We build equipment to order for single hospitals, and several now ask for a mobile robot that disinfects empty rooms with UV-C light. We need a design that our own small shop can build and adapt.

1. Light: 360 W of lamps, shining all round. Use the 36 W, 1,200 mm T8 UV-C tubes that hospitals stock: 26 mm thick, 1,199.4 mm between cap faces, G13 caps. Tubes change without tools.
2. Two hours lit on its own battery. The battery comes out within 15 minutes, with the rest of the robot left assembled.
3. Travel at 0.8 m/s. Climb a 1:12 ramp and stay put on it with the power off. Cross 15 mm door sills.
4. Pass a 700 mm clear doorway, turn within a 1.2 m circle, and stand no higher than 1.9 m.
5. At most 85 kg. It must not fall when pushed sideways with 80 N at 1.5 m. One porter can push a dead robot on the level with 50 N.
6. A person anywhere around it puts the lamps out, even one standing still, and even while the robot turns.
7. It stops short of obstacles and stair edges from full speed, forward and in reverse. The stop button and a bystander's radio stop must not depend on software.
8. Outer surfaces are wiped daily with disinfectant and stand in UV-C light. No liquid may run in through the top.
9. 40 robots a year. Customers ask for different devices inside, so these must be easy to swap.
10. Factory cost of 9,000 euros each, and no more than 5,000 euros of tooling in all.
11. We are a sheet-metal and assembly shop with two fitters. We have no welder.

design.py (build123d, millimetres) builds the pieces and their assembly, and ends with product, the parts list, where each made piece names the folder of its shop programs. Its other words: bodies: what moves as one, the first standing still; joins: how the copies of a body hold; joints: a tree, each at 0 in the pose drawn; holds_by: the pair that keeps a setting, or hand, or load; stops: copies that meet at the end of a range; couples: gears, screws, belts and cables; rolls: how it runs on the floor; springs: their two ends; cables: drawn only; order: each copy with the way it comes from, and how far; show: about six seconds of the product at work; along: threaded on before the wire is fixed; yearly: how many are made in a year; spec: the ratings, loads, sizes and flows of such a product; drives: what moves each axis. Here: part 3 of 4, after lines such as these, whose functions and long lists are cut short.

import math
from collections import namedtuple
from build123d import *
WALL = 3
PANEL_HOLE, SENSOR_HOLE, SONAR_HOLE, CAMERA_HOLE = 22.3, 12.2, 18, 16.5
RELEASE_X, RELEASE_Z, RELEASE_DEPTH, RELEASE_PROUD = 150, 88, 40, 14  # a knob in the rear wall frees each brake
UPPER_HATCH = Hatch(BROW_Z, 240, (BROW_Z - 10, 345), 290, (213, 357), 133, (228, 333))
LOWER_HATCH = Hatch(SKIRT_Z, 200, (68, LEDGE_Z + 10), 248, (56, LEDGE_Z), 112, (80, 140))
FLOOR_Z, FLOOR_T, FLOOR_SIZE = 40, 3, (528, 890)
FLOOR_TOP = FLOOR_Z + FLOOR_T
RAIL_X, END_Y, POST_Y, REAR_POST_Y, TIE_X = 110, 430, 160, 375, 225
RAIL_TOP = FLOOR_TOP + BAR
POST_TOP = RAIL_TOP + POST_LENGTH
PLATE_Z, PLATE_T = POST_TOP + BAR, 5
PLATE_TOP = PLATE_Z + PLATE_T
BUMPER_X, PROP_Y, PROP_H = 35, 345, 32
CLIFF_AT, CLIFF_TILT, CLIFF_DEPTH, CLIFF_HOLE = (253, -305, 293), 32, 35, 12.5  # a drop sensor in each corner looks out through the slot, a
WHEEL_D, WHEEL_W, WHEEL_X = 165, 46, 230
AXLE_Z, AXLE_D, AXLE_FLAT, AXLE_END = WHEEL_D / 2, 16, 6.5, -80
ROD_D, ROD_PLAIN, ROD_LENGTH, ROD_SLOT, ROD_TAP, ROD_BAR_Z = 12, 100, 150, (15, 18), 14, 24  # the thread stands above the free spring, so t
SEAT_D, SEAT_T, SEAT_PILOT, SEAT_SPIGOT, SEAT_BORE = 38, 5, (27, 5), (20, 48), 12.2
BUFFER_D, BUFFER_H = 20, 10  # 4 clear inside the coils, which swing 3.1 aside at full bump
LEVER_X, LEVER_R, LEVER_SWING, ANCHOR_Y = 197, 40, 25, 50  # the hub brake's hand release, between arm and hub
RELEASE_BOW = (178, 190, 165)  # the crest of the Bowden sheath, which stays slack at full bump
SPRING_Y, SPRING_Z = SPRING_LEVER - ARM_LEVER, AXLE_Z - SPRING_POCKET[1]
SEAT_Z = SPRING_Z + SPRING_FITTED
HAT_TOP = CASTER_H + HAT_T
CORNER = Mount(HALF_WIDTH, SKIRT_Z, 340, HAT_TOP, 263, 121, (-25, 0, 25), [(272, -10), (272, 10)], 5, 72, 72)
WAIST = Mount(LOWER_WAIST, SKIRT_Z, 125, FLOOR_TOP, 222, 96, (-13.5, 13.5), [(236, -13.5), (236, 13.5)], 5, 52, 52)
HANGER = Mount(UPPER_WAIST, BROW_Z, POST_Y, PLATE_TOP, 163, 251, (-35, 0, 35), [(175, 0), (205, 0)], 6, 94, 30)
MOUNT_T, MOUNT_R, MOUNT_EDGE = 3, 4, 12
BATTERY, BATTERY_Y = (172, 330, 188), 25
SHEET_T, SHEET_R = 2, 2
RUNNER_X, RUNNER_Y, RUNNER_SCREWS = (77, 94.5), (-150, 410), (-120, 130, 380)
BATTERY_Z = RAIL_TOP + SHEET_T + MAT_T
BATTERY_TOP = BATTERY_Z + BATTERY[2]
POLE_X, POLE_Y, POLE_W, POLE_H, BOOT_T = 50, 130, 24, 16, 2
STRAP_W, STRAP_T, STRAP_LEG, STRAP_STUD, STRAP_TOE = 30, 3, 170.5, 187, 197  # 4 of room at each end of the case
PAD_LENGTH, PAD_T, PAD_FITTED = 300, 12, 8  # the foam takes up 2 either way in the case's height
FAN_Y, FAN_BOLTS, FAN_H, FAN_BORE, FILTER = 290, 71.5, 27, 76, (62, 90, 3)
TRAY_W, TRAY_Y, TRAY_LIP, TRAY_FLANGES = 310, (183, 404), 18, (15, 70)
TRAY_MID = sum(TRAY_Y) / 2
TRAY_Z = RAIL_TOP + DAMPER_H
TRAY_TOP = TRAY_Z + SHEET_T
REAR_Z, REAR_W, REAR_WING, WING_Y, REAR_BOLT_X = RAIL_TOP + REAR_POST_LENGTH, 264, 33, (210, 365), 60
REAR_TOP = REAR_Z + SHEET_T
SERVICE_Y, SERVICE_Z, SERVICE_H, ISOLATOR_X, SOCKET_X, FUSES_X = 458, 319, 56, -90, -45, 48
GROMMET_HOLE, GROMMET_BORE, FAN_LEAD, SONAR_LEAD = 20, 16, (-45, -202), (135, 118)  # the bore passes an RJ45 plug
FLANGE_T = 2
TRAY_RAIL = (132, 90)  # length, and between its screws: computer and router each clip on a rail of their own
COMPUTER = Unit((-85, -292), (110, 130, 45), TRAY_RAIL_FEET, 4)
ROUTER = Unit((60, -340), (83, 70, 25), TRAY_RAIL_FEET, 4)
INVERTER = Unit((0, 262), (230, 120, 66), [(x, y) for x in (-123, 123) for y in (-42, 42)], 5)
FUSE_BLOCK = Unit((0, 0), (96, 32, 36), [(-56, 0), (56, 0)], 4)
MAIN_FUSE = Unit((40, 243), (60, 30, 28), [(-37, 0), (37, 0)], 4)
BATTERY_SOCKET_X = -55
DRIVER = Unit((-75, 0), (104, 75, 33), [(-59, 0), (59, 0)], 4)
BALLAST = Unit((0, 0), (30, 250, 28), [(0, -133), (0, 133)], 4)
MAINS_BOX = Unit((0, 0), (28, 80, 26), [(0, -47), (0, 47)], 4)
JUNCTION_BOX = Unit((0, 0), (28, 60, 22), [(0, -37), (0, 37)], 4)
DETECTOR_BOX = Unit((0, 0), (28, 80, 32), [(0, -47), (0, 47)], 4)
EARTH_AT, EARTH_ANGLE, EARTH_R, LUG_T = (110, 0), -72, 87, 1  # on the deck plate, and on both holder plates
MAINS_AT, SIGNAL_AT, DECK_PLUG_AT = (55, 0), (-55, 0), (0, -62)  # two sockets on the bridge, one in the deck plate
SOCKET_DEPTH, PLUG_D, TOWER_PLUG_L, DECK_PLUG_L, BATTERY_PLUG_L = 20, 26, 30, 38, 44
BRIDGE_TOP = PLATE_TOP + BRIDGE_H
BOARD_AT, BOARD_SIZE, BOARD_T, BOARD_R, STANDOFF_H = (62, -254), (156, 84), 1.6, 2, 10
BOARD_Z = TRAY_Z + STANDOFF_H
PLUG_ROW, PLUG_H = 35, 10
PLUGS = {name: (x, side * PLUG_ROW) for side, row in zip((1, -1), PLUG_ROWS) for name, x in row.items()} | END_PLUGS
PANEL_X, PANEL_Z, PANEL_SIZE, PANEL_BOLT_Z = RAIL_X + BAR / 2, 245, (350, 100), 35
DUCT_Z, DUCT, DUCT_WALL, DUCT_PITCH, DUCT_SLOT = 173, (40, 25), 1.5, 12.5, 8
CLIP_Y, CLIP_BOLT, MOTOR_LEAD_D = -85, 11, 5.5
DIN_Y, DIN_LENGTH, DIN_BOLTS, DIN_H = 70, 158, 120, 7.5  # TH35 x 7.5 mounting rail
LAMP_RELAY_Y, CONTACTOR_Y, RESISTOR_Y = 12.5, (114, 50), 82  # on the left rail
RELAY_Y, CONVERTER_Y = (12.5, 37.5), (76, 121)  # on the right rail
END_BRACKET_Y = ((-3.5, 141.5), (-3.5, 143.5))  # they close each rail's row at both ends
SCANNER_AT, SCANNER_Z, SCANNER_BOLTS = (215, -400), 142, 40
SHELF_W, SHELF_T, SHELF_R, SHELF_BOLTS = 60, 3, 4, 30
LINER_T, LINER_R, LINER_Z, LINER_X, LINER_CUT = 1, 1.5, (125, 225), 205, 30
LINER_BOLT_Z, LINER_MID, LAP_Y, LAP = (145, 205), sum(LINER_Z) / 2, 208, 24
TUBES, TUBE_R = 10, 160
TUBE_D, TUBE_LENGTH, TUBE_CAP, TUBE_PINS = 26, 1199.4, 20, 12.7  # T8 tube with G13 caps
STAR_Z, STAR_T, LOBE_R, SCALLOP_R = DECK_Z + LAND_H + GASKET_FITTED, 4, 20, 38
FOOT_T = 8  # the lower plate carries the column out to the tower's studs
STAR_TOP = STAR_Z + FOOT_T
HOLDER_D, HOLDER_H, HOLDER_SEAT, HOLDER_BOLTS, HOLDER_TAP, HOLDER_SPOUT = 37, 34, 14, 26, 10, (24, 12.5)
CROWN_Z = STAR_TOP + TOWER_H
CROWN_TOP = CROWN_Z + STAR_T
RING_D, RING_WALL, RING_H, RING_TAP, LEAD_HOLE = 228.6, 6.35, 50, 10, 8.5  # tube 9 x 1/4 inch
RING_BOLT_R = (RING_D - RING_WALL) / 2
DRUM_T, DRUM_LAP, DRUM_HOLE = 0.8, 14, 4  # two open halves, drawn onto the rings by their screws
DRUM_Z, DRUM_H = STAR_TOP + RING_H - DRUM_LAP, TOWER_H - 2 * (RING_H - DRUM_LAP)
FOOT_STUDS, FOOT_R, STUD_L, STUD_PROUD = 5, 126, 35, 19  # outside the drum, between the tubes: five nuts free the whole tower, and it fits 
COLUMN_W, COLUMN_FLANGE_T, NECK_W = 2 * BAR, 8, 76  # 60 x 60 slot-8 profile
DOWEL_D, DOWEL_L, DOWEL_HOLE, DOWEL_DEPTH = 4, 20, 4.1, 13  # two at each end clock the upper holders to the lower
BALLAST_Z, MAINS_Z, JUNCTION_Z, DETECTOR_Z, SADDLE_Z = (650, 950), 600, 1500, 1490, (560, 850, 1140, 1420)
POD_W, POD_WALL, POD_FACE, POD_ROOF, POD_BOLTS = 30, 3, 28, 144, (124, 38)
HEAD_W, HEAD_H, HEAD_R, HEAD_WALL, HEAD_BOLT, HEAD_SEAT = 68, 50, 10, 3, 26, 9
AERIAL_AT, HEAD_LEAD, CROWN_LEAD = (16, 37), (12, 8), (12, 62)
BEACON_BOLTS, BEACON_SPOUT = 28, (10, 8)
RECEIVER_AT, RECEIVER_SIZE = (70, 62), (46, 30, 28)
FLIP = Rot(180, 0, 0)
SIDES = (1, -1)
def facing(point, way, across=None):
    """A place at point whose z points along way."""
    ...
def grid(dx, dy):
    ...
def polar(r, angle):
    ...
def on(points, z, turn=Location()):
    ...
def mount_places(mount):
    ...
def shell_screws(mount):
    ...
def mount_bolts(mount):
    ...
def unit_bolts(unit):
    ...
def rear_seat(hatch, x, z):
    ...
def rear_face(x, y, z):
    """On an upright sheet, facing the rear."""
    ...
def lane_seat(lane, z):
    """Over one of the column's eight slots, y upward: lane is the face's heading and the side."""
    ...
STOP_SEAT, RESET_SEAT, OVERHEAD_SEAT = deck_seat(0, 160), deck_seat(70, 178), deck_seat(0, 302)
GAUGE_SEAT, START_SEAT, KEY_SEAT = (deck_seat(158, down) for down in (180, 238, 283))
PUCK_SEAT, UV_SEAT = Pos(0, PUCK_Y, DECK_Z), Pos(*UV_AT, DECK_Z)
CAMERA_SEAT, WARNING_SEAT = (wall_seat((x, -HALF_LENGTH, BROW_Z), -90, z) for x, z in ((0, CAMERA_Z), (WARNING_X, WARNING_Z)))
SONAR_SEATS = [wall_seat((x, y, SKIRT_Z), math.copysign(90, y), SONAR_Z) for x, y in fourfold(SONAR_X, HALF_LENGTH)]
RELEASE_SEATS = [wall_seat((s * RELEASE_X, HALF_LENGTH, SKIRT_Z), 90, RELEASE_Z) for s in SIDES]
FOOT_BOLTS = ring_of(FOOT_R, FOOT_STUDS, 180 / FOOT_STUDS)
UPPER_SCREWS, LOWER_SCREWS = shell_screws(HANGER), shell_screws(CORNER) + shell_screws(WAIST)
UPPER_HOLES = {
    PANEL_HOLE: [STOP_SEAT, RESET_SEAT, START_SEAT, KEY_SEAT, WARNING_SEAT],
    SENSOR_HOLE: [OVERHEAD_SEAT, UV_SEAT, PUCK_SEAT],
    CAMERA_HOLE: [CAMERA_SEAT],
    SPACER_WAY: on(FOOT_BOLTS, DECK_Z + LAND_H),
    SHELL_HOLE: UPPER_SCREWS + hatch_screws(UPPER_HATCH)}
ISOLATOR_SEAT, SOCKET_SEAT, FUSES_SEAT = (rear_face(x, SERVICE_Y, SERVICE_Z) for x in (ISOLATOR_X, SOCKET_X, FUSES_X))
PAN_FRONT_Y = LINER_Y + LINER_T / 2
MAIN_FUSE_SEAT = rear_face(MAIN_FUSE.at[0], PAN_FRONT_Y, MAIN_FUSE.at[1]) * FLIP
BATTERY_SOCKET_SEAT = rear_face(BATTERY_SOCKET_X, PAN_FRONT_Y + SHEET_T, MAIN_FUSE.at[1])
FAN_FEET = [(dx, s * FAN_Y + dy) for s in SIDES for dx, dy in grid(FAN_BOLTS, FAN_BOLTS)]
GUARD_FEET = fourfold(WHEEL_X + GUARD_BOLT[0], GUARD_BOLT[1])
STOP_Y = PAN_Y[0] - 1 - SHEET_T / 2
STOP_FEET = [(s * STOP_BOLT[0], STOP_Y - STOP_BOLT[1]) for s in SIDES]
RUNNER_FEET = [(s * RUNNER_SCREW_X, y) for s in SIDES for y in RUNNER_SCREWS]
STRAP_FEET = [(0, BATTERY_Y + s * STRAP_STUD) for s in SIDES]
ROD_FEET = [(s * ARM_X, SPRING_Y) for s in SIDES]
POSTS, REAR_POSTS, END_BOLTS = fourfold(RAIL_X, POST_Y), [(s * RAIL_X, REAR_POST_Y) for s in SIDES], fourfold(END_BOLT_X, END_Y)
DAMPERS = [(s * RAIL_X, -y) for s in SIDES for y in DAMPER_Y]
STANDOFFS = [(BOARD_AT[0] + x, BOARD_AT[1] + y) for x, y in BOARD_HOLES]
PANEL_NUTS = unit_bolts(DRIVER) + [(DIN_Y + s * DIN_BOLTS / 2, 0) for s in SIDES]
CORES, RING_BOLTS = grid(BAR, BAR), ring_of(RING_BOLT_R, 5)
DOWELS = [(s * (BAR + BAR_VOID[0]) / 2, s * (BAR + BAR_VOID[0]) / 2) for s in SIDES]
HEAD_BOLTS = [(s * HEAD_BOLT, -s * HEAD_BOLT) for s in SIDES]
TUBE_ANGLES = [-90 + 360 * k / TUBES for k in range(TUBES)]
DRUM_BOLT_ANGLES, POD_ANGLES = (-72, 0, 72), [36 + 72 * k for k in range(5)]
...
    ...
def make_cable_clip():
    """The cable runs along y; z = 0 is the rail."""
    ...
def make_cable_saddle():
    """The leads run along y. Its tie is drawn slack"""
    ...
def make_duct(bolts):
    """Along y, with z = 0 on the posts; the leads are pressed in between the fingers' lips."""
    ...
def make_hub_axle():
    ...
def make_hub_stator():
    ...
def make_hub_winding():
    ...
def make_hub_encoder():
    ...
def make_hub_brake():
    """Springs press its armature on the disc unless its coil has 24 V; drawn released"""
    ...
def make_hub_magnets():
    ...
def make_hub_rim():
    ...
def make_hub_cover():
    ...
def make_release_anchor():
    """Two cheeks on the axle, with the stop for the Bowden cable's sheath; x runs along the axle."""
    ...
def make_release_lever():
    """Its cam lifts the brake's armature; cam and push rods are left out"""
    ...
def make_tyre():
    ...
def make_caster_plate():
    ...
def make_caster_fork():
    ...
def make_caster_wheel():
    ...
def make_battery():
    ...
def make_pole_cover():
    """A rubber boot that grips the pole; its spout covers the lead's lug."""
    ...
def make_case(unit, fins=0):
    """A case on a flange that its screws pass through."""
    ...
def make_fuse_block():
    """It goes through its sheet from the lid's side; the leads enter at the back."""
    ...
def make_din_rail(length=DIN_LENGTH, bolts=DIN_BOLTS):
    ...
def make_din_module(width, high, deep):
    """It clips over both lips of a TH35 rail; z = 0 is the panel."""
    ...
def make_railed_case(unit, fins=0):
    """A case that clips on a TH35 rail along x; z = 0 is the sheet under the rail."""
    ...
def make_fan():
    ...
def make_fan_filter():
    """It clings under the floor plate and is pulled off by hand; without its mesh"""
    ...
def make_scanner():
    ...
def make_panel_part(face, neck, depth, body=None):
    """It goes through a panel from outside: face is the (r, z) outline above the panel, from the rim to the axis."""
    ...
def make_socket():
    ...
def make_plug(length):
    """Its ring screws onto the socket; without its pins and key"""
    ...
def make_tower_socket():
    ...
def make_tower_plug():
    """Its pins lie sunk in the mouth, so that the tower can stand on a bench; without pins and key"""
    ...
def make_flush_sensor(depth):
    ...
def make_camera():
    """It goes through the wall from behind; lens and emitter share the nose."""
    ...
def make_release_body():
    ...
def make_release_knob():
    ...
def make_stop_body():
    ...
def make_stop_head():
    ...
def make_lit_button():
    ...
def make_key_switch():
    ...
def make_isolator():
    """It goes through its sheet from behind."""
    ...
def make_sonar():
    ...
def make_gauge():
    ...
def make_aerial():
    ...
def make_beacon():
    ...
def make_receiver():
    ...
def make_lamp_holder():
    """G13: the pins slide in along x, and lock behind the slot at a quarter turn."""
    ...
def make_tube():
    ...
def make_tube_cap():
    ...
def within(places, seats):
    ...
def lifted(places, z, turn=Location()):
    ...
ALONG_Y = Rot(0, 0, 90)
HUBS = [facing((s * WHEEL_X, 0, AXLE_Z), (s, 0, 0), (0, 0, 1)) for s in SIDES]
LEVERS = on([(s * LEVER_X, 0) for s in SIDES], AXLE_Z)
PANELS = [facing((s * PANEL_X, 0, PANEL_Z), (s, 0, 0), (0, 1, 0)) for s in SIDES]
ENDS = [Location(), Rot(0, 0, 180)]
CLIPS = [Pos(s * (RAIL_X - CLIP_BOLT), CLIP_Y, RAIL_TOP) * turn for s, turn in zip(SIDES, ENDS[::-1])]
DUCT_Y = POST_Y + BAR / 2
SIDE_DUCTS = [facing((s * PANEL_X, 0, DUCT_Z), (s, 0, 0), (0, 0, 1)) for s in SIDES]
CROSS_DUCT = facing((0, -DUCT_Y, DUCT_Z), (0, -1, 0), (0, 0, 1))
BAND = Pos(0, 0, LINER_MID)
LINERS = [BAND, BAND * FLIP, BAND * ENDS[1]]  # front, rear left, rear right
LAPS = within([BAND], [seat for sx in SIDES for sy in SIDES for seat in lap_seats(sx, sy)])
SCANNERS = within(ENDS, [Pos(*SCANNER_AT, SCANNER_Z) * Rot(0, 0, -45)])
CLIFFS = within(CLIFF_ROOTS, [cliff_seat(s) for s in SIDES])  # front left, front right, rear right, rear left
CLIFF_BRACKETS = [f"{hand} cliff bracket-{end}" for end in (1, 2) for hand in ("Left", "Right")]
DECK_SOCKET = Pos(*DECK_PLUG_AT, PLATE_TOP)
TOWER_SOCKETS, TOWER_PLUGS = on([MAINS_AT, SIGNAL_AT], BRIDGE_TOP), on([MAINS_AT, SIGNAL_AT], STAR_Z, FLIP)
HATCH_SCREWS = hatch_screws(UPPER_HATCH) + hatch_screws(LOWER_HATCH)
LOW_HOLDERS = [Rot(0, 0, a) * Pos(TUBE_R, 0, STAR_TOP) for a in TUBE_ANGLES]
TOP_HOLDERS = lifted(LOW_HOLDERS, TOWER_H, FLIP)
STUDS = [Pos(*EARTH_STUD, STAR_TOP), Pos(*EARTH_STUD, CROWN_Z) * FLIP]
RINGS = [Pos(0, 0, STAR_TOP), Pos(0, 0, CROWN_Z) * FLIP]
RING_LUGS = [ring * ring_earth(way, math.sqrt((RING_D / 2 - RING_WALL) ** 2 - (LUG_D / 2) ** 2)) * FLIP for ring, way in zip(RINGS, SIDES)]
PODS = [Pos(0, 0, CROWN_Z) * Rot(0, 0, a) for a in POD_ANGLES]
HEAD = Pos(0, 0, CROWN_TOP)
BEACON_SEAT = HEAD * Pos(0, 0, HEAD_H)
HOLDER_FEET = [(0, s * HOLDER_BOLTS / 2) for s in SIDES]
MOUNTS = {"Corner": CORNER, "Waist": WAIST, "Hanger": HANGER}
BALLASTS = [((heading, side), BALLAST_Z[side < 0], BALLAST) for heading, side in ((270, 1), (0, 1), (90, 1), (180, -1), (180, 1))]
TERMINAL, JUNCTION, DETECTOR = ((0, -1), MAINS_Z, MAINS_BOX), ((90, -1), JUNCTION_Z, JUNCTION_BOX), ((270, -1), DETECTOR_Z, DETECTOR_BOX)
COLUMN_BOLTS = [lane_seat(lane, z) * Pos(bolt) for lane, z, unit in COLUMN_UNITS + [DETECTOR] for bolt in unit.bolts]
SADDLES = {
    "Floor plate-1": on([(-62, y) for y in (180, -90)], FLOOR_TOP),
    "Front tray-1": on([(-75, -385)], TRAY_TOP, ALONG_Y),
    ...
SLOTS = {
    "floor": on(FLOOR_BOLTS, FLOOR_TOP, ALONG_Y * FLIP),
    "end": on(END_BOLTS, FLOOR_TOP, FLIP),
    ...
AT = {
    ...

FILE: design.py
    "Buffer": on(ROD_FEET, FLOOR_TOP) + on(ROD_FEET, SEAT_Z - SEAT_SPIGOT[1] - BUFFER_H),
    "Wheel spring": on(ROD_FEET, SPRING_Z),
    "Spring seat": on(ROD_FEET, SEAT_Z),
    "Preload nut": on(ROD_FEET, SEAT_Z + SEAT_T),
    "Wheel guard": within(ENDS, [Pos(WHEEL_X, 0, FLOOR_TOP)]),
    "Guard screw": on(GUARD_FEET, FLOOR_TOP + SHEET_T),
    **{name: HUBS for name in ("Hub axle", "Hub stator", "Hub winding", "Hub encoder", "Hub brake", "Hub brake disc", "Hub magnets", "Hub rim", "Hub cover", "Tyre")},
    **{name: within(HUBS, [Pos(0, 0, -24), Pos(0, 0, 8)]) for name in ("Hub bearing inner", "Hub bearing outer")},
    **{name: LEVERS for name in ("Release anchor", "Release lever")},
    **{name: RELEASE_SEATS for name in ("Release body", "Release knob")},
    "Release nut": lifted(RELEASE_SEATS, -WALL, FLIP),

    "Pan runner": [Pos(0, sum(RUNNER_Y) / 2, FLOOR_TOP) * turn for turn in ENDS],
    "Runner screw": on(RUNNER_FEET, FLOOR_Z, FLIP),
    "Pan stop": [Pos(0, STOP_Y, FLOOR_TOP)],
    "Stop screw": on(STOP_FEET, FLOOR_TOP + SHEET_T),
    "Battery pan": [Pos(0, 0, RAIL_TOP)],
    "Pan screw": lifted(SLOTS["pan"], SHEET_T) + lifted(SLOTS["ear"], LINER_T + SHEET_T),
    "Battery mat": [Pos(0, BATTERY_Y, RAIL_TOP + SHEET_T)],
    "Battery": [Pos(0, BATTERY_Y, BATTERY_Z)],

    "Pole cover": on([(s * POLE_X, BATTERY_Y + POLE_Y) for s in SIDES], BATTERY_TOP),
    "Battery strap": [Pos(0, BATTERY_Y, RAIL_TOP + SHEET_T) * ALONG_Y],
    "Strap pad": [Pos(0, BATTERY_Y, BATTERY_TOP + PAD_FITTED) * ALONG_Y],
    "Strap stud": on(STRAP_FEET, RAIL_TOP),
    "Strap nut": on(STRAP_FEET, RAIL_TOP + SHEET_T + STRAP_T),
    "Main fuse": [MAIN_FUSE_SEAT],
    "Fuse block": [FUSES_SEAT],
    "Fuse nut": within([MAIN_FUSE_SEAT], on(MAIN_FUSE.bolts, -SHEET_T, FLIP)) + within([FUSES_SEAT], on(FUSE_BLOCK.bolts, -SHEET_T, FLIP)),
    "Fuse screw": within([MAIN_FUSE_SEAT], on(MAIN_FUSE.bolts, FLANGE_T)) + within([FUSES_SEAT], on(FUSE_BLOCK.bolts, FLANGE_T)),
    **{name: [BATTERY_SOCKET_SEAT] for name in ("Battery socket", "Battery plug")},
    "Fan": on([(0, s * FAN_Y) for s in SIDES], FLOOR_TOP),
    "Fan screw": on(FAN_FEET, FLOOR_TOP + FAN_H),
    "Fan filter": on([(0, s * FAN_Y) for s in SIDES], FLOOR_Z),
    "Damper": SLOTS["damper"],
    "Front tray": [Pos(0, -TRAY_MID, TRAY_Z)],
    "Rear tray": [Pos(0, 0, REAR_Z)],
    "Tray screw": on(DAMPERS, TRAY_TOP) + lifted(SLOTS["tray"], SHEET_T),
    "Tray grommet": [Pos(*FAN_LEAD, TRAY_Z + SHEET_T / 2)] + [rear_face(s * SONAR_LEAD[0], -TRAY_Y[1], SONAR_LEAD[1]) for s in SIDES],
    "Front nut": on(unit_bolts(COMPUTER) + unit_bolts(ROUTER), TRAY_Z, FLIP),
    "Front screw": on(unit_bolts(COMPUTER) + unit_bolts(ROUTER), TRAY_TOP + 1),
    "Inverter nut": on(unit_bolts(INVERTER), REAR_Z, FLIP),
    "Inverter screw": on(unit_bolts(INVERTER), REAR_TOP + FLANGE_T),
    "Computer": on([COMPUTER.at], TRAY_TOP),
    "Router": on([ROUTER.at], TRAY_TOP),
    "Tray rail": on([COMPUTER.at, ROUTER.at], TRAY_TOP),
    "Tray end bracket": on([(unit.at[0] + s * (unit.size[0] + 9.5) / 2, unit.at[1]) for unit in (COMPUTER, ROUTER) for s in SIDES], TRAY_TOP),
    "Inverter": on([INVERTER.at], REAR_TOP),
    "Standoff": on(STANDOFFS, TRAY_Z),
    "Controller board": [Pos(*BOARD_AT, BOARD_Z)],
    "Board screw": on(STANDOFFS, BOARD_Z + BOARD_T),
    "Side panel": PANELS,
    "Panel nut": within(PANELS, on(PANEL_NUTS, 0, FLIP)),
    "Cable clip": CLIPS,
    "Clip screw": lifted(SLOTS["clip"], FLANGE_T),
    "Side duct": SIDE_DUCTS,
    "Cross duct": [CROSS_DUCT],
    "Duct screw": lifted(SLOTS["duct"], DUCT_WALL),
    "Cable saddle": [place for places in SADDLES.values() for place in places],
    "Panel screw": lifted(SLOTS["panel"], SHEET_T),
    "Motor driver": within(PANELS, on([DRIVER.at], SHEET_T)),
    "Driver screw": within(PANELS, on(PANEL_NUTS[:2], SHEET_T + FLANGE_T)),
    "Mounting rail": within(PANELS, [Pos(DIN_Y, 0, SHEET_T)]),
    "Rail screw": within(PANELS, on(PANEL_NUTS[2:], SHEET_T + 1)),
    "Lamp relay": [PANELS[0] * Pos(LAMP_RELAY_Y, 0, SHEET_T)],
    "Contactor": [PANELS[0] * Pos(y, 0, SHEET_T) for y in CONTACTOR_Y],
    "Precharge resistor": [PANELS[0] * Pos(RESISTOR_Y, 0, SHEET_T)],
    **{name: [PANELS[1] * Pos(y, 0, SHEET_T)] for name, y in zip(("Safety relay", "Guard relay", "Logic supply", "Converter"), RELAY_Y + CONVERTER_Y)},
    "End bracket": [panel * Pos(y, 0, SHEET_T) for panel, ends in zip(PANELS, END_BRACKET_Y) for y in ends],
    "Slot liner": LINERS[:1],
    "Rear liner": LINERS[1:],
    "Liner grommet": within(LINERS, [LINER_LEAD]),
    "Liner screw": lifted(SLOTS["liner"] + SLOTS["cover"], LINER_T),
    "Side cover": within([BAND], ENDS),
    "Lap nut": lifted(LAPS, -2 * LINER_T, FLIP),
    "Lap screw": LAPS,
    "Scanner bracket": within(ENDS, [Pos(*SHELF_AT)]),
    "Shelf screw": lifted(SLOTS["scanner"], SHELF_T),
    "Laser scanner": SCANNERS,
    "Scanner screw": within(SCANNERS, on([(0, s * SCANNER_BOLTS / 2) for s in SIDES], -SHELF_T, FLIP)),
    **{f"{name} {half}": [seat] for half, seats in (("socket", TOWER_SOCKETS), ("plug", TOWER_PLUGS)) for name, seat in zip(("Mains", "Signal"), seats)},
    **{name: [DECK_SOCKET] for name in ("Deck socket", "Deck plug")},
    "Earth lug": on([EARTH_AT], PLATE_Z, FLIP) + STUDS + RING_LUGS,
    "Earth screw": on([EARTH_AT], PLATE_Z - LUG_T, FLIP) + lifted(RING_LUGS, LUG_T),
    "Earth stud": lifted(STUDS[:1], -FOOT_T, FLIP) + lifted(STUDS[1:], -STAR_T, FLIP),
    "Earth nut": lifted(STUDS, LUG_T),

    "Corner bracket": mount_places(CORNER),
    "Waist bracket": mount_places(WAIST),
    "Shell hanger": mount_places(HANGER),
    **{f"{name} nut": lifted(shell_screws(mount), -WALL - MOUNT_T, FLIP) for name, mount in MOUNTS.items()},
    "Angle screw": on(mount_bolts(CORNER), HAT_TOP + MOUNT_T) + on(mount_bolts(WAIST), FLOOR_TOP + MOUNT_T),
    "Hanger screw": lifted(SLOTS["hanger"], PLATE_T + MOUNT_T),
    "Lower shell": [Location()],
    "Upper shell": [Location()],
    "Lower shell screw": LOWER_SCREWS,
    "Upper shell screw": UPPER_SCREWS,
    **{name: [rear_seat(hatch, 0, sum(hatch.z) / 2)] for name, hatch in (("Upper hatch", UPPER_HATCH), ("Lower hatch", LOWER_HATCH))},
    "Hatch nut": lifted(HATCH_SCREWS, -WALL, FLIP),
    "Hatch screw": lifted(HATCH_SCREWS, SHEET_T),
    "Sonar": SONAR_SEATS,
    "Stop button": [STOP_SEAT],
    "Stop head": [STOP_SEAT],
    "Lit button": [RESET_SEAT, START_SEAT],
    "Key switch": [KEY_SEAT],
    "Battery gauge": [GAUGE_SEAT],
    "Isolator": [ISOLATOR_SEAT],
    "Charge socket": [SOCKET_SEAT],
    "UV sensor": [UV_SEAT],
    "Overhead sensor": [OVERHEAD_SEAT],
    **{name: [CAMERA_SEAT] for name in ("Camera", "Camera ring")},
    "Puck aerial": [PUCK_SEAT],
    "Warning lamp": [WARNING_SEAT],
    "Control nut": lifted(UPPER_HOLES[PANEL_HOLE], -WALL, FLIP),
    "Socket nut": lifted(TOWER_SOCKETS, -SHEET_T, FLIP) + lifted([DECK_SOCKET], -PLATE_T, FLIP) + lifted([BATTERY_SOCKET_SEAT, SOCKET_SEAT], -SHEET_T, FLIP) + [ISOLATOR_SEAT],
    "Plug nut": lifted(TOWER_PLUGS, -FOOT_T, FLIP),
    "Sensor nut": lifted(UPPER_HOLES[SENSOR_HOLE], -WALL, FLIP),

    "Plate spacer": on(FOOT_BOLTS, PLATE_TOP) + on([(0, PROP_Y)], REAR_TOP),
    "Spacer screw": on(FOOT_BOLTS, PLATE_Z, FLIP) + on([(0, PROP_Y)], REAR_Z, FLIP) + on(REAR_POSTS, REAR_TOP),
    "Deck gasket": [Pos(0, 0, STAR_Z) * FLIP],
    "Holder plate": [Pos(0, 0, STAR_Z)],
    "Tower stud": on(FOOT_BOLTS, STAR_Z + STUD_PROUD),
    "Tower nut": on(FOOT_BOLTS, STAR_TOP),
    "Column": [Pos(0, 0, STAR_TOP)],
    "Column dowel": on(DOWELS, STAR_Z) + on(DOWELS, CROWN_TOP, FLIP),
    "Column screw": on(CORES, STAR_Z, FLIP) + on(CORES, CROWN_TOP),
    "Column nut": within(COLUMN_BOLTS, [ALONG_Y]),
    **{name: [lane_seat(lane, z) for lane, z, _ in units] for name, units in (("Ballast", BALLASTS), ("Mains terminal", [TERMINAL]), ("Junction box", [JUNCTION]), ("Person detector", [DETECTOR]))},
    "Ballast screw": lifted(COLUMN_BOLTS, FLANGE_T),
    "Top flange": [Pos(0, 0, CROWN_Z - COLUMN_FLANGE_T)],
    "Top plate": [Pos(0, 0, CROWN_Z)],
    "Top grommet": on([CROWN_LEAD], CROWN_Z + STAR_T / 2),
    "Drum ring": RINGS[:1],
    "Top ring": RINGS[1:],
    "Ring grommet": within(RINGS[1:], ring_seats(POD_ANGLES, HOLDER_SPOUT[1], RING_BOLT_R)),
    "Ring screw": within(RINGS[1:], on(RING_BOLTS, -STAR_T, FLIP)),
    "Mirror drum": within([Pos(0, 0, DRUM_Z)], ENDS),
    "Drum screw": within(RINGS, lifted(RING_SCREWS, DRUM_T)),
    "Lamp holder": LOW_HOLDERS + TOP_HOLDERS,
    "Holder screw": within(TOP_HOLDERS, on(HOLDER_FEET, -STAR_T, FLIP)),
    "Foot screw": within(LOW_HOLDERS, on(HOLDER_FEET, -FOOT_T, FLIP)) + on(RING_BOLTS, STAR_Z, FLIP),
    "Lead sleeve": within(LOW_HOLDERS + TOP_HOLDERS, [facing((-HOLDER_D / 2 - 0.3, 0, HOLDER_SPOUT[1]), (-1, 0, 0))]),
    "UV tube": lifted(LOW_HOLDERS, HOLDER_SEAT + TUBE_CAP),
    "Tube cap": within(LOW_HOLDERS, [Pos(0, 0, HOLDER_SEAT), Pos(0, 0, HOLDER_SEAT + TUBE_LENGTH) * FLIP]),
    "Sensor head": [HEAD],
    "Head screw": on(HEAD_BOLTS, CROWN_TOP + HEAD_SEAT),
    "Sensor pod": PODS,
    "Pod insert": on(POD_HOLES, CROWN_Z),
    "Pod screw": on(POD_HOLES, CROWN_TOP),
    "Motion sensor": within(PODS, [PIR_SEAT]),
    "Motion nut": within(PODS, lifted([PIR_SEAT], -POD_WALL, FLIP)),
    "Beacon": [BEACON_SEAT],
    "Beacon screw": within([BEACON_SEAT], on(grid(BEACON_BOLTS, BEACON_BOLTS), -HEAD_WALL, FLIP)),
    "Stub aerial": [HEAD * AERIAL_SEAT],
    "Aerial nut": lifted([HEAD * AERIAL_SEAT], -HEAD_WALL, FLIP),
    "Radio receiver": on([RECEIVER_AT], CROWN_TOP),
}


def placed(name, piece):
    return [place * piece for place in AT[name]]


if __name__ == "__main__":
    assembly = Compound(children=[
        *placed("Floor plate", make_floor_plate()),  # Floor plate
        *placed("Floor nut M6", make_clinch_nut(6)),  # Floor nut M6
        *placed("Floor nut M5", make_clinch_nut(5)),  # Floor nut M5
        *placed("Floor nut M4", make_clinch_nut(4)),  # Floor nut M4
        *placed("Long rail", make_long_rail()),  # Long rail
        *placed("End rail", make_end_rail()),  # End rail
        *placed("Cross rail", make_cross_rail()),  # Cross rail
        *placed("Post", make_post()),  # Post
        *placed("Rear post", make_rear_post()),  # Rear post
        *placed("Tie rail", make_tie_rail()),  # Tie rail
        *placed("Slot nut", make_slot_nut(6)),  # Slot nut
        *placed("Floor screw", make_button_screw(6, 10)),  # Floor screw
        *placed("Butt screw", make_button_screw(8, 40)),  # Butt screw
        *placed("Post screw", make_button_screw(8, 50)),  # Post screw
        *placed("Left cliff bracket", make_left_cliff_bracket()),  # Left cliff bracket
        *placed("Right cliff bracket", make_right_cliff_bracket()),  # Right cliff bracket
        *placed("Cliff screw", make_button_screw(6, 10)),  # Cliff screw
        *placed("Cliff sensor", make_flush_sensor(CLIFF_DEPTH)),  # Cliff sensor
        *placed("Cliff nut", make_hex_nut(12, 18, 6)),  # Cliff nut
        *placed("Deck plate", make_deck_plate()),  # Deck plate
        *placed("Deck grommet", make_grommet(PLATE_T)),  # Deck grommet
        *placed("Socket bridge", make_socket_bridge()),  # Socket bridge
        *placed("Bridge screw", make_button_screw(4, 8)),  # Bridge screw
        *placed("Deck bumper", make_bumper()),  # Deck bumper
        *placed("Deck buffer", make_deck_buffer()),  # Deck buffer
        *placed("Caster bracket", make_caster_bracket()),  # Caster bracket
        *placed("Caster nut", make_clinch_nut(6)),  # Caster nut
        *placed("Ear nut", make_clinch_nut(5)),  # Ear nut
        *placed("Caster plate", make_caster_plate()),  # Caster plate
        *placed("Caster fork", make_caster_fork()),  # Caster fork
        *placed("Caster wheel", make_caster_wheel()),  # Caster wheel
        *placed("Caster screw", make_button_screw(6, 12)),  # Caster screw
        *placed("Bracket screw", make_button_screw(6, 12)),  # Bracket screw
        *placed("Pivot bracket", make_pivot_bracket()),  # Pivot bracket
        *placed("Pivot screw", make_button_screw(6, 8)),  # Pivot screw
        *placed("Swing arm", make_swing_arm()),  # Swing arm
        *placed("Pivot bush", make_pivot_bush()),  # Pivot bush
        *placed("Pivot pin", make_pivot_pin()),  # Pivot pin
        *placed("Pivot nut", make_lock_nut(10)),  # Pivot nut
        *placed("Axle clamp", make_axle_clamp()),  # Axle clamp
        *placed("Clamp screw", make_cap_screw(6, 35)),  # Clamp screw
        *placed("Spring rod", make_spring_rod()),  # Spring rod
        *placed("Rod screw", make_button_screw(6, 12)),  # Rod screw
        *placed("Buffer", make_sleeve(ROD_D - 0.4, BUFFER_D, 0, BUFFER_H)),  # Buffer
        *placed("Wheel spring", make_wheel_spring()),  # Wheel spring
        *placed("Spring seat", make_spring_seat()),  # Spring seat
        *placed("Preload nut", make_lock_nut(10)),  # Preload nut
        *placed("Hub axle", make_hub_axle()),  # Hub axle
        *placed("Hub stator", make_hub_stator()),  # Hub stator
        *placed("Hub winding", make_hub_winding()),  # Hub winding
        *placed("Hub encoder", make_hub_encoder()),  # Hub encoder
        *placed("Hub brake", make_hub_brake()),  # Hub brake
        *placed("Hub brake disc", make_sleeve(50, 77, 16.5, 18)),  # Hub brake disc
        *placed("Hub bearing inner", make_sleeve(17, 25.9, 0, 10)),  # Hub bearing inner
        *placed("Hub bearing outer", make_sleeve(26, 35, 0, 10)),  # Hub bearing outer
        *placed("Hub magnets", make_hub_magnets()),  # Hub magnets
        *placed("Hub rim", make_hub_rim()),  # Hub rim
        *placed("Hub cover", make_hub_cover()),  # Hub cover
        *placed("Tyre", make_tyre()),  # Tyre
        *placed("Release anchor", make_release_anchor()),  # Release anchor
        *placed("Release lever", make_release_lever()),  # Release lever
        *placed("Release body", make_release_body()),  # Release body
        *placed("Release knob", make_release_knob()),  # Release knob
        *placed("Release nut", make_hex_nut(12, 18, 6)),  # Release nut
        *placed("Wheel guard", make_wheel_guard()),  # Wheel guard
        *placed("Guard screw", make_button_screw(5, 10)),  # Guard screw
        *placed("Pan runner", make_pan_runner()),  # Pan runner
        *placed("Runner screw", make_tapping_screw(4.8, 19)),  # Runner screw
        *placed("Pan stop", make_pan_stop()),  # Pan stop
        *placed("Stop screw", make_button_screw(5, 10)),  # Stop screw
        *placed("Battery pan", make_battery_pan()),  # Battery pan
        *placed("Pan screw", make_button_screw(6, 10)),  # Pan screw
        *placed("Battery mat", make_battery_mat()),  # Battery mat
        *placed("Battery", make_battery()),  # Battery
        *placed("Pole cover", make_pole_cover()),  # Pole cover
        *placed("Battery strap", make_battery_strap()),  # Battery strap
        *placed("Strap pad", make_strap_pad()),  # Strap pad
        *placed("Strap stud", make_stud(6, 16)),  # Strap stud
        *placed("Strap nut", make_flange_nut(6)),  # Strap nut
        *placed("Battery socket", make_socket()),  # Battery socket
        *placed("Battery plug", make_plug(BATTERY_PLUG_L)),  # Battery plug
        *placed("Fan", make_fan()),  # Fan
        *placed("Fan screw", make_button_screw(4, 35)),  # Fan screw
        *placed("Fan filter", make_fan_filter()),  # Fan filter
        *placed("Damper", make_damper()),  # Damper
        *placed("Front tray", make_front_tray()),  # Front tray
        *placed("Rear tray", make_rear_tray()),  # Rear tray
        *placed("Tray screw", make_button_screw(6, 10)),  # Tray screw
        *placed("Tray grommet", make_grommet(SHEET_T)),  # Tray grommet
        *placed("Front nut", make_clinch_nut(4)),  # Front nut
        *placed("Front screw", make_button_screw(4, 8)),  # Front screw
        *placed("Fuse nut", make_clinch_nut(4)),  # Fuse nut
        *placed("Fuse screw", make_button_screw(4, 8)),  # Fuse screw
        *placed("Inverter nut", make_clinch_nut(5)),  # Inverter nut
        *placed("Inverter screw", make_button_screw(5, 10)),  # Inverter screw
        *placed("Tray rail", make_din_rail(*TRAY_RAIL)),  # Tray rail
        *placed("Tray end bracket", make_din_module(9.5, 50, 33)),  # Tray end bracket
        *placed("Computer", make_railed_case(COMPUTER, 11)),  # Computer
        *placed("Router", make_railed_case(ROUTER)),  # Router
        *placed("Fuse block", make_fuse_block()),  # Fuse block
        *placed("Main fuse", make_case(MAIN_FUSE)),  # Main fuse
        *placed("Inverter", make_case(INVERTER, 10)),  # Inverter
        *placed("Standoff", make_sleeve(3, 4.2, 0, STANDOFF_H)),  # Standoff
        *placed("Controller board", make_controller_board()),  # Controller board
        *placed("Board screw", make_button_screw(3, 6)),  # Board screw
        *placed("Side panel", make_side_panel()),  # Side panel
        *placed("Panel nut", make_clinch_nut(4)),  # Panel nut
        *placed("Panel screw", make_button_screw(6, 10)),  # Panel screw
        *placed("Cable clip", make_cable_clip()),  # Cable clip
        *placed("Clip screw", make_button_screw(6, 10)),  # Clip screw
        *placed("Side duct", make_duct(2 * POST_Y)),  # Side duct
        *placed("Cross duct", make_duct(2 * RAIL_X)),  # Cross duct
        *placed("Duct screw", make_button_screw(6, 8)),  # Duct screw
        *placed("Cable saddle", make_cable_saddle()),  # Cable saddle
        *placed("Motor driver", make_case(DRIVER, 7)),  # Motor driver
        *placed("Driver screw", make_button_screw(4, 8)),  # Driver screw
        *placed("Mounting rail", make_din_rail()),  # Mounting rail
        *placed("Rail screw", make_button_screw(4, 8)),  # Rail screw
        *placed("Contactor", make_din_module(45, 80, 88)),  # Contactor
        *placed("Precharge resistor", make_din_module(18, 80, 60)),  # Precharge resistor
        *placed("Lamp relay", make_din_module(22.5, 80, 100)),  # Lamp relay
        *placed("Safety relay", make_din_module(22.5, 80, 100)),  # Safety relay
        *placed("Guard relay", make_din_module(22.5, 80, 100)),  # Guard relay
        *placed("Logic supply", make_din_module(52.5, 80, 84)),  # Logic supply
        *placed("Converter", make_din_module(35, 80, 84)),  # Converter
        *placed("End bracket", make_din_module(9.5, 50, 33)),  # End bracket
        *placed("Slot liner", make_slot_liner()),  # Slot liner
        *placed("Rear liner", make_rear_liner()),  # Rear liner
        *placed("Side cover", make_side_cover()),  # Side cover
        *placed("Lap nut", make_clinch_nut(4)),  # Lap nut
        *placed("Lap screw", make_button_screw(4, 8)),  # Lap screw
        *placed("Liner grommet", make_grommet(LINER_T)),  # Liner grommet
        *placed("Liner screw", make_button_screw(6, 8)),  # Liner screw
        *placed("Scanner bracket", make_scanner_bracket()),  # Scanner bracket
        *placed("Shelf screw", make_button_screw(6, 10)),  # Shelf screw
        *placed("Laser scanner", make_scanner()),  # Laser scanner
        *placed("Scanner screw", make_button_screw(3, 8)),  # Scanner screw
        *placed("Mains socket", make_tower_socket()),  # Mains socket
        *placed("Mains plug", make_tower_plug()),  # Mains plug
        *placed("Signal socket", make_tower_socket()),  # Signal socket
        *placed("Signal plug", make_tower_plug()),  # Signal plug
        *placed("Deck socket", make_socket()),  # Deck socket
        *placed("Deck plug", make_plug(DECK_PLUG_L)),  # Deck plug
        *placed("Earth lug", make_sleeve(4.3, LUG_D, 0, LUG_T)),  # Earth lug
        *placed("Earth screw", make_button_screw(4, 6)),  # Earth screw
        *placed("Earth stud", make_button_screw(4, 16)),  # Earth stud
        *placed("Earth nut", make_lock_nut(4)),  # Earth nut
        *placed("Corner bracket", make_corner_bracket()),  # Corner bracket
        *placed("Waist bracket", make_waist_bracket()),  # Waist bracket
        *placed("Shell hanger", make_shell_hanger()),  # Shell hanger
        *placed("Corner nut", make_clinch_nut(5)),  # Corner nut
        *placed("Waist nut", make_clinch_nut(5)),  # Waist nut
        *placed("Hanger nut", make_clinch_nut(5)),  # Hanger nut
        *placed("Angle screw", make_button_screw(5, 10)),  # Angle screw
        *placed("Hanger screw", make_button_screw(6, 16)),  # Hanger screw
        *placed("Lower shell", make_lower_shell()),  # Lower shell
        *placed("Upper shell", make_upper_shell()),  # Upper shell
        *placed("Lower shell screw", make_button_screw(5, 10)),  # Lower shell screw
        *placed("Upper shell screw", make_button_screw(5, 10)),  # Upper shell screw
        *placed("Upper hatch", make_upper_hatch()),  # Upper hatch
        *placed("Lower hatch", make_lower_hatch()),  # Lower hatch
        *placed("Hatch nut", make_hatch_nut()),  # Hatch nut
        *placed("Hatch screw", make_button_screw(5, 12)),  # Hatch screw
        *placed("Sonar", make_sonar()),  # Sonar
        *placed("Stop button", make_stop_body()),  # Stop button
        *placed("Stop head", make_stop_head()),  # Stop head
        *placed("Lit button", make_lit_button()),  # Lit button
        *placed("Key switch", make_key_switch()),  # Key switch
        *placed("Battery gauge", make_gauge()),  # Battery gauge
        *placed("Isolator", make_isolator()),  # Isolator
        *placed("Charge socket", make_panel_part([(14, 2), (9, 2), (9, -10), (0, -10)], 22, 30)),  # Charge socket
        *placed("UV sensor", make_flush_sensor(22)),  # UV sensor
        *placed("Overhead sensor", make_flush_sensor(22)),  # Overhead sensor
        *placed("Camera", make_camera()),  # Camera
        *placed("Camera ring", make_sleeve(16, 20, 0, 3)),  # Camera ring
        *placed("Puck aerial", make_panel_part([(13, 3), (9, 9, 5), (0, 9)], 12, 18)),  # Puck aerial
        *placed("Warning lamp", make_lit_button()),  # Warning lamp
        *placed("Control nut", make_hex_nut(22, 27, 5)),  # Control nut
        *placed("Socket nut", make_hex_nut(22, 27, 5)),  # Socket nut
        *placed("Plug nut", make_hex_nut(22, 27, 5)),  # Plug nut
        *placed("Sensor nut", make_hex_nut(12, 18, 6)),  # Sensor nut
        *placed("Column", make_column()),  # Column
        *placed("Column dowel", make_pin(DOWEL_D, DOWEL_L)),  # Column dowel
        *placed("Column screw", make_button_screw(8, 30)),  # Column screw
        *placed("Column nut", make_slot_nut(4)),  # Column nut
        *placed("Ballast", make_case(BALLAST)),  # Ballast
        *placed("Mains terminal", make_case(MAINS_BOX)),  # Mains terminal
        *placed("Junction box", make_case(JUNCTION_BOX)),  # Junction box
        *placed("Person detector", make_case(DETECTOR_BOX)),  # Person detector
        *placed("Ballast screw", make_button_screw(4, 8)),  # Ballast screw

        *placed("Top flange", make_top_flange()),  # Top flange
        *placed("Tower stud", make_set_screw(8, STUD_L)),  # Tower stud
        *placed("Tower nut", make_flange_nut(8)),  # Tower nut
        *placed("Plate spacer", make_plate_spacer()),  # Plate spacer
        *placed("Holder plate", make_holder_plate()),  # Holder plate
        *placed("Deck gasket", make_deck_gasket()),  # Deck gasket
        *placed("Spacer screw", make_button_screw(8, 20)),  # Spacer screw
        *placed("Drum ring", make_drum_ring()),  # Drum ring
        *placed("Top ring", make_top_ring()),  # Top ring
        *placed("Mirror drum", make_mirror_drum()),  # Mirror drum
        *placed("Drum screw", make_contact_screw(3, 8)),  # Drum screw
        *placed("Top plate", make_top_plate()),  # Top plate
        *placed("Top grommet", make_grommet(STAR_T)),  # Top grommet
        *placed("Ring grommet", make_grommet(RING_WALL, LEAD_HOLE, 5.5)),  # Ring grommet
        *placed("Ring screw", make_button_screw(3, 12)),  # Ring screw
        *placed("Lamp holder", make_lamp_holder()),  # Lamp holder
        *placed("Holder screw", make_button_screw(3, 10)),  # Holder screw
        *placed("Foot screw", make_button_screw(3, 16)),  # Foot screw
        *placed("Lead sleeve", make_sleeve(6.8, 8, 0, 35)),  # Lead sleeve
        *placed("UV tube", make_tube()),  # UV tube
        *placed("Tube cap", make_tube_cap()),  # Tube cap
        *placed("Sensor head", make_sensor_head()),  # Sensor head
        *placed("Head screw", make_button_screw(4, 20)),  # Head screw
        *placed("Sensor pod", make_sensor_pod()),  # Sensor pod
        *placed("Pod insert", make_sleeve(3, 4, -4, 0)),  # Pod insert
        *placed("Pod screw", make_button_screw(3, 8)),  # Pod screw
        *placed("Motion sensor", make_panel_part([(7.5, 2), (6, 2), (6, 8, 5.5), (0, 8)], 12, 16)),  # Motion sensor
        *placed("Motion nut", make_hex_nut(12, 18, 6)),  # Motion nut
        *placed("Beacon", make_beacon()),  # Beacon
        *placed("Beacon screw", make_button_screw(3, 10)),  # Beacon screw
        *placed("Stub aerial", make_aerial()),  # Stub aerial
        *placed("Aerial nut", make_hex_nut(6, 10, 3.2)),  # Aerial nut
        *placed("Radio receiver", make_receiver()),  # Radio receiver
    ])


# ---- Wiring

def spot(place, x=0, y=0, z=0):
    return tuple((place * Pos(x, y, z)).position)


def lead(d, colour, *points, moving=None):
    """A cable through these corners, each eased to a little over three diameters; moving: the body that holds its first stretch."""
    points = [Vector(p) for p in points]
    ways = [(b - a).normalized() for a, b in zip(points, points[1:])]
    stops = [(points[0], ways[0])]
    for k, (before, after) in enumerate(zip(ways, ways[1:]), 1):
        room = min((points[k] - stops[-1][0]).length - 0.5, (points[k + 1] - points[k]).length * (0.95 if k == len(ways) - 1 else 0.6))
        ease = min(max(3.4 * d * math.tan(math.radians(before.get_angle(after)) / 2), d), room)
        stops += [(points[k] - before * ease, before), (points[k] + after * ease, after)]
    stops.append((points[-1], ways[-1]))
    return {"d": d, "finish": f"{colour} rubber",
            "through": [[moving if moving and k < 2 else "frame", [round(v, 1) for v in p], [round(v, 3) for v in way]] for k, (p, way) in enumerate(stops)]}


UP, DOWN, BACK, FORTH = (0, 0, 1), (0, 0, -1), (0, 1, 0), (0, -1, 0)
SIDE_NAMES, CASTER_NAMES = ("left", "right"), ("rear left", "front left", "rear right", "front right")
MODULE_Z, MODULE_TOP, DRIVER_Z, TERMINAL_X = PANEL_Z - 40, PANEL_Z + 40, PANEL_Z - DRIVER.size[1] / 2, PANEL_X + 16
FUSES_Y, INVERTER_Y = SERVICE_Y + FLANGE_T - FUSE_BLOCK.size[2], INVERTER.at[1] + INVERTER.size[1] / 2
POLE_Z, SOCKET_Z, LAMP_LEAD_Z = BATTERY_TOP + POLE_H / 2, PLATE_TOP - SOCKET_DEPTH + 3, HOLDER_SPOUT[1]


def in_saddle(saddle, k, y=0):
    """The k-th of a saddle's eight lanes."""
    return spot(saddle, (k % 4 - 1.5) * 5.8, y, 5 + k // 4 * 6.2)


def through(host, n, k, way, reach=18):
    """Through the n-th saddle on a host."""
    return sorted((in_saddle(SADDLES[host][n], k, s * reach) for s in SIDES), key=lambda point: Vector(point).dot(Vector(way)))


def duct_lane(k):
    """Its depth in a duct, and its height."""
    return 8 + k // 5 * 6, DUCT_Z + (k % 5 - 2) * 6.5


def in_duct(s, k, y):
    depth, z = duct_lane(k)
    return s * (PANEL_X + depth), y, z


def across(k, x):
    """In the cross duct, at the slot nearest to x."""
    depth, z = duct_lane(k)
    return min(round(x / DUCT_PITCH), 8) * DUCT_PITCH, -DUCT_Y - depth, z


def tap(s, k, y, top=MODULE_Z):
    """From a terminal on a side panel down into the duct."""
    return (s * TERMINAL_X, y, top), in_duct(s, k, y)


def corner(s, k):
    """Where a lane turns from a side duct into the cross duct."""
    return in_duct(s, k, across(k, 0)[1])


def on_plug(name, z=BOARD_Z + BOARD_T + PLUG_H):
    return BOARD_AT[0] + PLUGS[name][0], BOARD_AT[1] + PLUGS[name][1], z


def to_plug(name, k):
    """Out of the cross duct and down to the board."""
    x, y, z = across(k, on_plug(name)[0])
    return (x, y, z), (x, on_plug(name)[1], z), on_plug(name)


def to_computer(k, x):
    x, y, z = across(k, x)
    return (x, y, z), (x, y, TRAY_TOP + 22), (x, COMPUTER.at[1] + COMPUTER.size[1] / 2, TRAY_TOP + 22)


def to_router(k, x):
    x, y, z = across(k, x)
    return (x, y, z), (x, ROUTER.at[1] + 20, z), (x, ROUTER.at[1] + 20, TRAY_TOP + DIN_H + ROUTER.size[2])


def from_fuses(dx, dz, tail=34):
    return (FUSES_X + dx, FUSES_Y, SERVICE_Z + dz), (FUSES_X + dx, FUSES_Y - tail, SERVICE_Z + dz)


def from_inverter(x, tail):
    return (x, INVERTER_Y, REAR_TOP + 35), (x, INVERTER_Y + tail, REAR_TOP + 35)


def along_wing(s, j, k):
    """Through lane j of the rear tray's saddles, over the lip and down into lane k of the side duct."""
    x, _, z = in_saddle(SADDLES["Rear tray-1"][1 - s], j)
    return (x, WING_Y[1] + 25, z), (x, DUCT_Y + 20, z), in_duct(s, k, DUCT_Y + 20)


def link(x, y0, y1):
    """Between two terminals on top of the left rail's modules."""
    return [(x, y, MODULE_TOP + rise) for y, rise in ((y0, 0), (y0, 24), (y1, 24), (y1, 0))]


def under_rail(j, x):
    """Under the front cross rail, and down to the cross duct."""
    return *through("Cross rail-2", 0, j, FORTH, 22), (x, -DUCT_Y - 20, POST_TOP - 40)


def from_socket(dx, j, x):
    return *[(DECK_PLUG_AT[0] + dx, DECK_PLUG_AT[1] - dy, SOCKET_Z) for dy in (9, 35)], *under_rail(j, x)


def from_bridge(at, dx):
    """From one of the tower's sockets down through the deck plate's grommet."""
    return [(at[0] + dx, at[1], z) for z in (BRIDGE_TOP - SOCKET_DEPTH, PLATE_Z - 18)]


def deck_lead(d, colour, k, seat, depth, *way):
    """From the back of a fitting, through the saddles under the deck, to the deck plug."""
    x, z = (k % 4 - 1.5) * 4.5, PLATE_TOP + 20 + k // 4 * 5
    saddles = [point for n in (0, 1)[k > 4:] for point in through("Upper shell-1", n, k, BACK)]
    return lead(d, colour, spot(seat, z=-depth), spot(seat, z=-depth - 18), *way, *saddles, (x, -130, z), (x, DECK_PLUG_AT[1] - PLUG_D / 2 + 1, z))


def round_tower(k):
    """From the rear deck along the left (0) or right saddles, and in to the deck plug."""
    s, z = SIDES[k], PLATE_TOP + 25
    saddles = [point for n in (3, 4) for point in through("Upper shell-1", n + 2 * k, 1, FORTH)]
    return *saddles, (saddles[-1][0], -42, z), (s * 60, -42, z), (s * 30, DECK_PLUG_AT[1], z), (s * PLUG_D / 2, DECK_PLUG_AT[1], z)


def scanner_lead(end, *way, contact=False):
    """Its data lead, or that of its field contact: through the liner's grommet, to the saddle behind it."""
    d, colour, lane, dz = (3, "yellow", 6, 4.5) if contact else (4, "blue", 5, 0)
    s, start = SIDES[end], [spot(SCANNERS[end], x, 0, z + dz - SCANNER_Z) for x, z in ((-25, LINER_MID - 5), (-65, LINER_MID))]
    return lead(d, colour, *start, *through(("Slot liner-1", "Rear liner-2")[end], 0, lane, (0, s, 0)), *way)


def cliff_lead(k, *way):
    """From a drop sensor down through the saddle on its bracket, and in over the liner."""
    return lead(3, "yellow", spot(CLIFFS[k], z=-CLIFF_DEPTH), *through(CLIFF_BRACKETS[k], 0, 5, DOWN, 24), *way)


def release_cable(k):
    """The sheath from a hub's anchor through a slack bow to the rear wall, and in it the wire from lever to knob."""
    s, arm, eye = SIDES[k], f"{SIDE_NAMES[k]} arm", AXLE_Z + LEVER_R
    sheath = lead(5, "black", (s * LEVER_X, ANCHOR_Y + 6, eye), (s * LEVER_X, 105, eye), (s * RELEASE_BOW[0], *RELEASE_BOW[1:]), (s * RELEASE_X, 290, 105),
                  spot(RELEASE_SEATS[k], z=-RELEASE_DEPTH - 70), spot(RELEASE_SEATS[k], z=-RELEASE_DEPTH), moving=arm)
    ends = [f"{SIDE_NAMES[k]} brake lever", [s * LEVER_X, 4, eye], BACK], [f"{SIDE_NAMES[k]} release knob", spot(RELEASE_SEATS[k], z=6 - RELEASE_DEPTH), BACK]
    return sheath, {"d": 1.5, "finish": "steel", "through": [ends[0], *sheath["through"], ends[1]]}


def motor_lead(s, arm):
    """Out of the hollow axle, through a slack bow and the clip, to its driver."""
    x, z, y = s * (RAIL_X - CLIP_BOLT), RAIL_TOP + 1 + MOTOR_LEAD_D / 2, -9 * DUCT_PITCH
    return lead(MOTOR_LEAD_D, "black", (s * (WHEEL_X - 2), 0, AXLE_Z), (s * 132, 0, AXLE_Z), (s * 108, 16, 112), (x, -25, 122), (x, CLIP_Y + 26, z), (x, y, z),
                (s * TERMINAL_X, y, 125), (s * TERMINAL_X, y, DRIVER_Z), moving=arm)


def in_lane(unit, k, z):
    return in_saddle(lane_seat(unit[0], z), k)


def at_end(unit, k, way):
    """The upper (1) or lower end of a unit on the column."""
    return in_lane(unit, k, unit[1] + way * unit[2].size[1] / 2)


def round_column(start, unit, r, z):
    turn = (unit[0][0] + 20 * unit[0][1] - start + 180) % 360 - 180
    count = math.ceil(abs(turn) / 50)
    return [(*polar(r, start + turn * k / count), z) for k in range(count + 1)]


def lamp_lead(k, way):
    """From a holder through its sleeve, and along the column's saddles to its ballast."""
    angle, unit, lane = TUBE_ANGLES[k], BALLASTS[k // 2], (4, 7)[k % 2]
    z = (CROWN_Z if way > 0 else STAR_TOP) - way * LAMP_LEAD_Z
    return lead(3.2, "white", (*polar(TUBE_R - HOLDER_SPOUT[0], angle), z), (*polar(92, angle), z), (*polar(84, angle), z - way * 28), in_lane(unit, lane, z - way * 52), at_end(unit, lane, way))


def motion_lead(k):
    z = CROWN_Z - LAMP_LEAD_Z
    return lead(3, "grey", spot(PODS[k] * PIR_SEAT, z=-16), spot(PODS[k], 124, 0, -LAMP_LEAD_Z), (*polar(92, POD_ANGLES[k]), z),
                *round_column(POD_ANGLES[k], DETECTOR, 70, z - 14 - 3.5 * k), in_lane(DETECTOR, k, DETECTOR_Z + 60), at_end(DETECTOR, k, 1))


def to_stud(z, way):
    return [(*polar(EARTH_R, EARTH_ANGLE + turn), z + way * rise) for turn, rise in ((26, 35), (14, LUG_T + 0.5), (3.3, LUG_T + 0.5))]


def ring_bond(k):
    """From a plate's earth stud to the lug in its ring."""
    z, way = (STAR_TOP, CROWN_Z)[k], SIDES[k]
    flat, lug = z + way * (LUG_T + 0.5), spot(RING_LUGS[k], LUG_D / 2, 0, LUG_T + 0.5)
    return lead(2.5, "green", (*polar(EARTH_R + LUG_D / 2, EARTH_ANGLE), flat), (*lug[:2], flat), lug)


PLUG_SIDE, STUD_Y, HEAD_LEAD_Z = BATTERY_SOCKET_X - PLUG_D / 2, SERVICE_Y - 46, CROWN_TOP + HEAD_LEAD[1]
FUSE_Y, SOCKET_Y, FUSE_Z = PAN_FRONT_Y - MAIN_FUSE.size[2], PAN_FRONT_Y + SHEET_T - SOCKET_DEPTH, MAIN_FUSE.at[1]
RECEIVER_X = RECEIVER_AT[0] - RECEIVER_SIZE[0] / 2

# Supply rails
#   25.6 V battery, 60 Ah: 60 A fuse, battery plug, isolator, fuse block (10 mm2). The charge socket has its own 20 A fuse to the isolator's battery side.
#   25.6 V drives and lamps, a 30 A fuse each (6 mm2), through one pole each of two contactors in series. The second closes 0.5 s after the first;
#     meanwhile 10 ohms across each of its poles fill the capacitors of the drivers and the inverter at 2.9 A.
#   Drives: a 15 A driver for each hub motor (4 mm2); the motor's lead carries phases, Hall sensors, encoder and brake coil. Lamps: 600 W inverter, 18 A drawn.
#   230 V, 1.7 A: inverter, lamp relay, mains plug, fused terminal, five twin ballasts, a twin lead to each end of each tube. The inverter's 30 mA trip is reset by the isolator.
#     Earth: deck plate, both holder plates, and from them both rings; the drum's halves lie bare on the rings, under toothed washers, and the column on a bare patch.
#   24 V regulated, 2.5 A, 5 A fuse: controller board, and from it the three relays, contactor coils, brakes, person detector, cliff and overhead sensors, receiver, beacon, warning lamp and fans.
#   12 V, 5 A, 5 A fuse: computer with scanners and depth camera; router. 5 V, 1 A, made on the board: sonars and UV sensor.
#   25.6 V sense, 20 mA, on a 1 A fuse of its own in the fuse block: service lead, the board's divider, and through the deck plug the battery gauge.
# Stop circuit, by contacts and copper alone: the stop button, the radio receiver and the charger's plug each open both channels of the safety relay.
#   The relay drops both contactors, the guard relay and the lamp relay; the computer stays on. The blue button resets it only if both mirror contacts are shut.
# Protective stop, likewise: the field contacts of both scanners, the four cliff sensors and the overhead sensor in series hold the guard relay, which feeds both brakes and the drivers' enable,
#   and shuts again by itself once the way is clear. From 0.8 m/s the robot stands within 0.31 m; the overhead sensor meets a bed frame 0.34 m before the tubes do,
#   and the cliff sensors meet a stair's edge 0.48 m before the casters do, forward and in reverse. Each is taught on a level floor, and opens 120 mm beyond it.
#   A tilt sensor on the controller board holds the drives to 0.3 m/s down a ramp.
#   The overhead sensor's two rear rows of zones, which face the tubes, are off; each other zone ends where it leaves a room 700 wide and 1800 high, up to 700 ahead of the tower's axis.
#   The depth camera ranges the floor and the tower's whole height ahead, for the computer to steer by; the robot backs only over the way that it came.
# Lamp circuit, likewise: the key switch and the person detector in series hold the lamp relay. Its five thermal heads know a person by warmth and outline in each single frame,
#   so that the robot's own movement doesn't trip them and one who stands still does. A relay on the board gives the start pulse, by a dry contact, which does nothing while the chain is open.
#   Two of the lamp relay's contacts break the 230 V; the third tells the board, which then starts the inverter by its remote input.
# Without power, the two knobs in the rear wall free the brakes by Bowden cables. A pulled release opens its brake coil's circuit, and the driver then stays off.
CABLES = [
    *[lead(7, colour, (s * POLE_X, BATTERY_Y + POLE_Y + 12, POLE_Z), (s * POLE_X, 215, POLE_Z), (x, 320, FUSE_Z), (x, y, FUSE_Z))
      for s, colour, x, y in ((1, "red", MAIN_FUSE.at[0] + 17, FUSE_Y), (-1, "black", BATTERY_SOCKET_X - 4, SOCKET_Y))],  # battery to main fuse and socket
    lead(7, "red", *[(x, y, FUSE_Z) for x, y in ((MAIN_FUSE.at[0] - 17, FUSE_Y), (MAIN_FUSE.at[0] - 17, 330), (BATTERY_SOCKET_X + 4, 330), (BATTERY_SOCKET_X + 4, SOCKET_Y))]),
    lead(7, "red", (PLUG_SIDE, 425, FUSE_Z + 4), (-165, 425, FUSE_Z + 4), (-165, STUD_Y, SERVICE_Z - 12), (ISOLATOR_X - 6, STUD_Y, SERVICE_Z - 12)),  # plug to isolator
    lead(7, "black", (PLUG_SIDE, 425, FUSE_Z - 4), (-176, 425, FUSE_Z - 4), (-176, 384, SERVICE_Z), *from_fuses(-28, 0, 40)[::-1]),  # plug to minus bar
    lead(7, "red", (ISOLATOR_X + 6, STUD_Y, SERVICE_Z + 12), (-55, STUD_Y, SERVICE_Z + 12), (-25, 394, SERVICE_Z + 11), *from_fuses(-40, 11, 30)[::-1]),  # isolator to fuse block
    lead(4, "red", (ISOLATOR_X + 6, STUD_Y, SERVICE_Z - 12), (-55, STUD_Y, SERVICE_Z - 12), *from_fuses(-42, -11, 22)[::-1]),  # battery side to charge fuse
    lead(6, "black", spot(SOCKET_SEAT, z=-30), spot(SOCKET_SEAT, z=-52), *from_fuses(-41, -1, 20)[::-1]),  # charge socket: both poles and both pilot contacts
    lead(6, "red", *from_fuses(42, -10, 26), *along_wing(1, 3, 0), *tap(1, 0, 125)[::-1]),  # drive branch
    lead(6, "red", *from_fuses(32, -10), *along_wing(1, 2, 1), *tap(1, 1, 100)[::-1]),  # lamp branch
    *[lead(6, "red", *link(x, CONTACTOR_Y[0], CONTACTOR_Y[1])) for x in (142, 152)],  # first contactor to second
    lead(3, "grey", *link(172, CONTACTOR_Y[0], CONTACTOR_Y[1])),  # its coil and mirror contact
    lead(3.5, "red", *link(162, CONTACTOR_Y[0], RESISTOR_Y)),  # precharge
    lead(3.5, "red", *tap(1, 12, 87.5), *tap(1, 12, 62.5)[::-1]),
    lead(5, "red", *tap(1, 6, 37.5), *tap(1, 6, -50, DRIVER_Z)[::-1]),  # drivers' supply
    lead(5, "red", *tap(1, 7, 50), corner(1, 7), corner(-1, 7), *tap(-1, 7, -50, DRIVER_Z)[::-1]),
    lead(5, "black", *from_fuses(22, -10, 40), *along_wing(1, 1, 5), *tap(1, 5, -37.5, DRIVER_Z)[::-1]),  # drivers' returns
    lead(5, "black", *from_fuses(-16, -10, 30), *along_wing(-1, 0, 0), *tap(-1, 0, -37.5, DRIVER_Z)[::-1]),
    motor_lead(1, "left arm"),
    motor_lead(-1, "right arm"),
    *release_cable(0),
    *release_cable(1),
    lead(6, "red", *from_inverter(90, 60), *along_wing(1, 4, 2), *tap(1, 2, 62.5)[::-1]),  # inverter's supply, return and remote input
    lead(6, "black", *from_inverter(FUSES_X + 8, 30), *from_fuses(8, 6)[::-1]),
    lead(3, "grey", *from_inverter(104, 50), *along_wing(1, 5, 8), corner(1, 8), *to_plug("inverter", 8)),
    lead(4, "grey", *from_fuses(42, 8, 22), *along_wing(1, 7, 3), corner(1, 3), *to_plug("service", 3)),  # pilot contacts and battery voltage
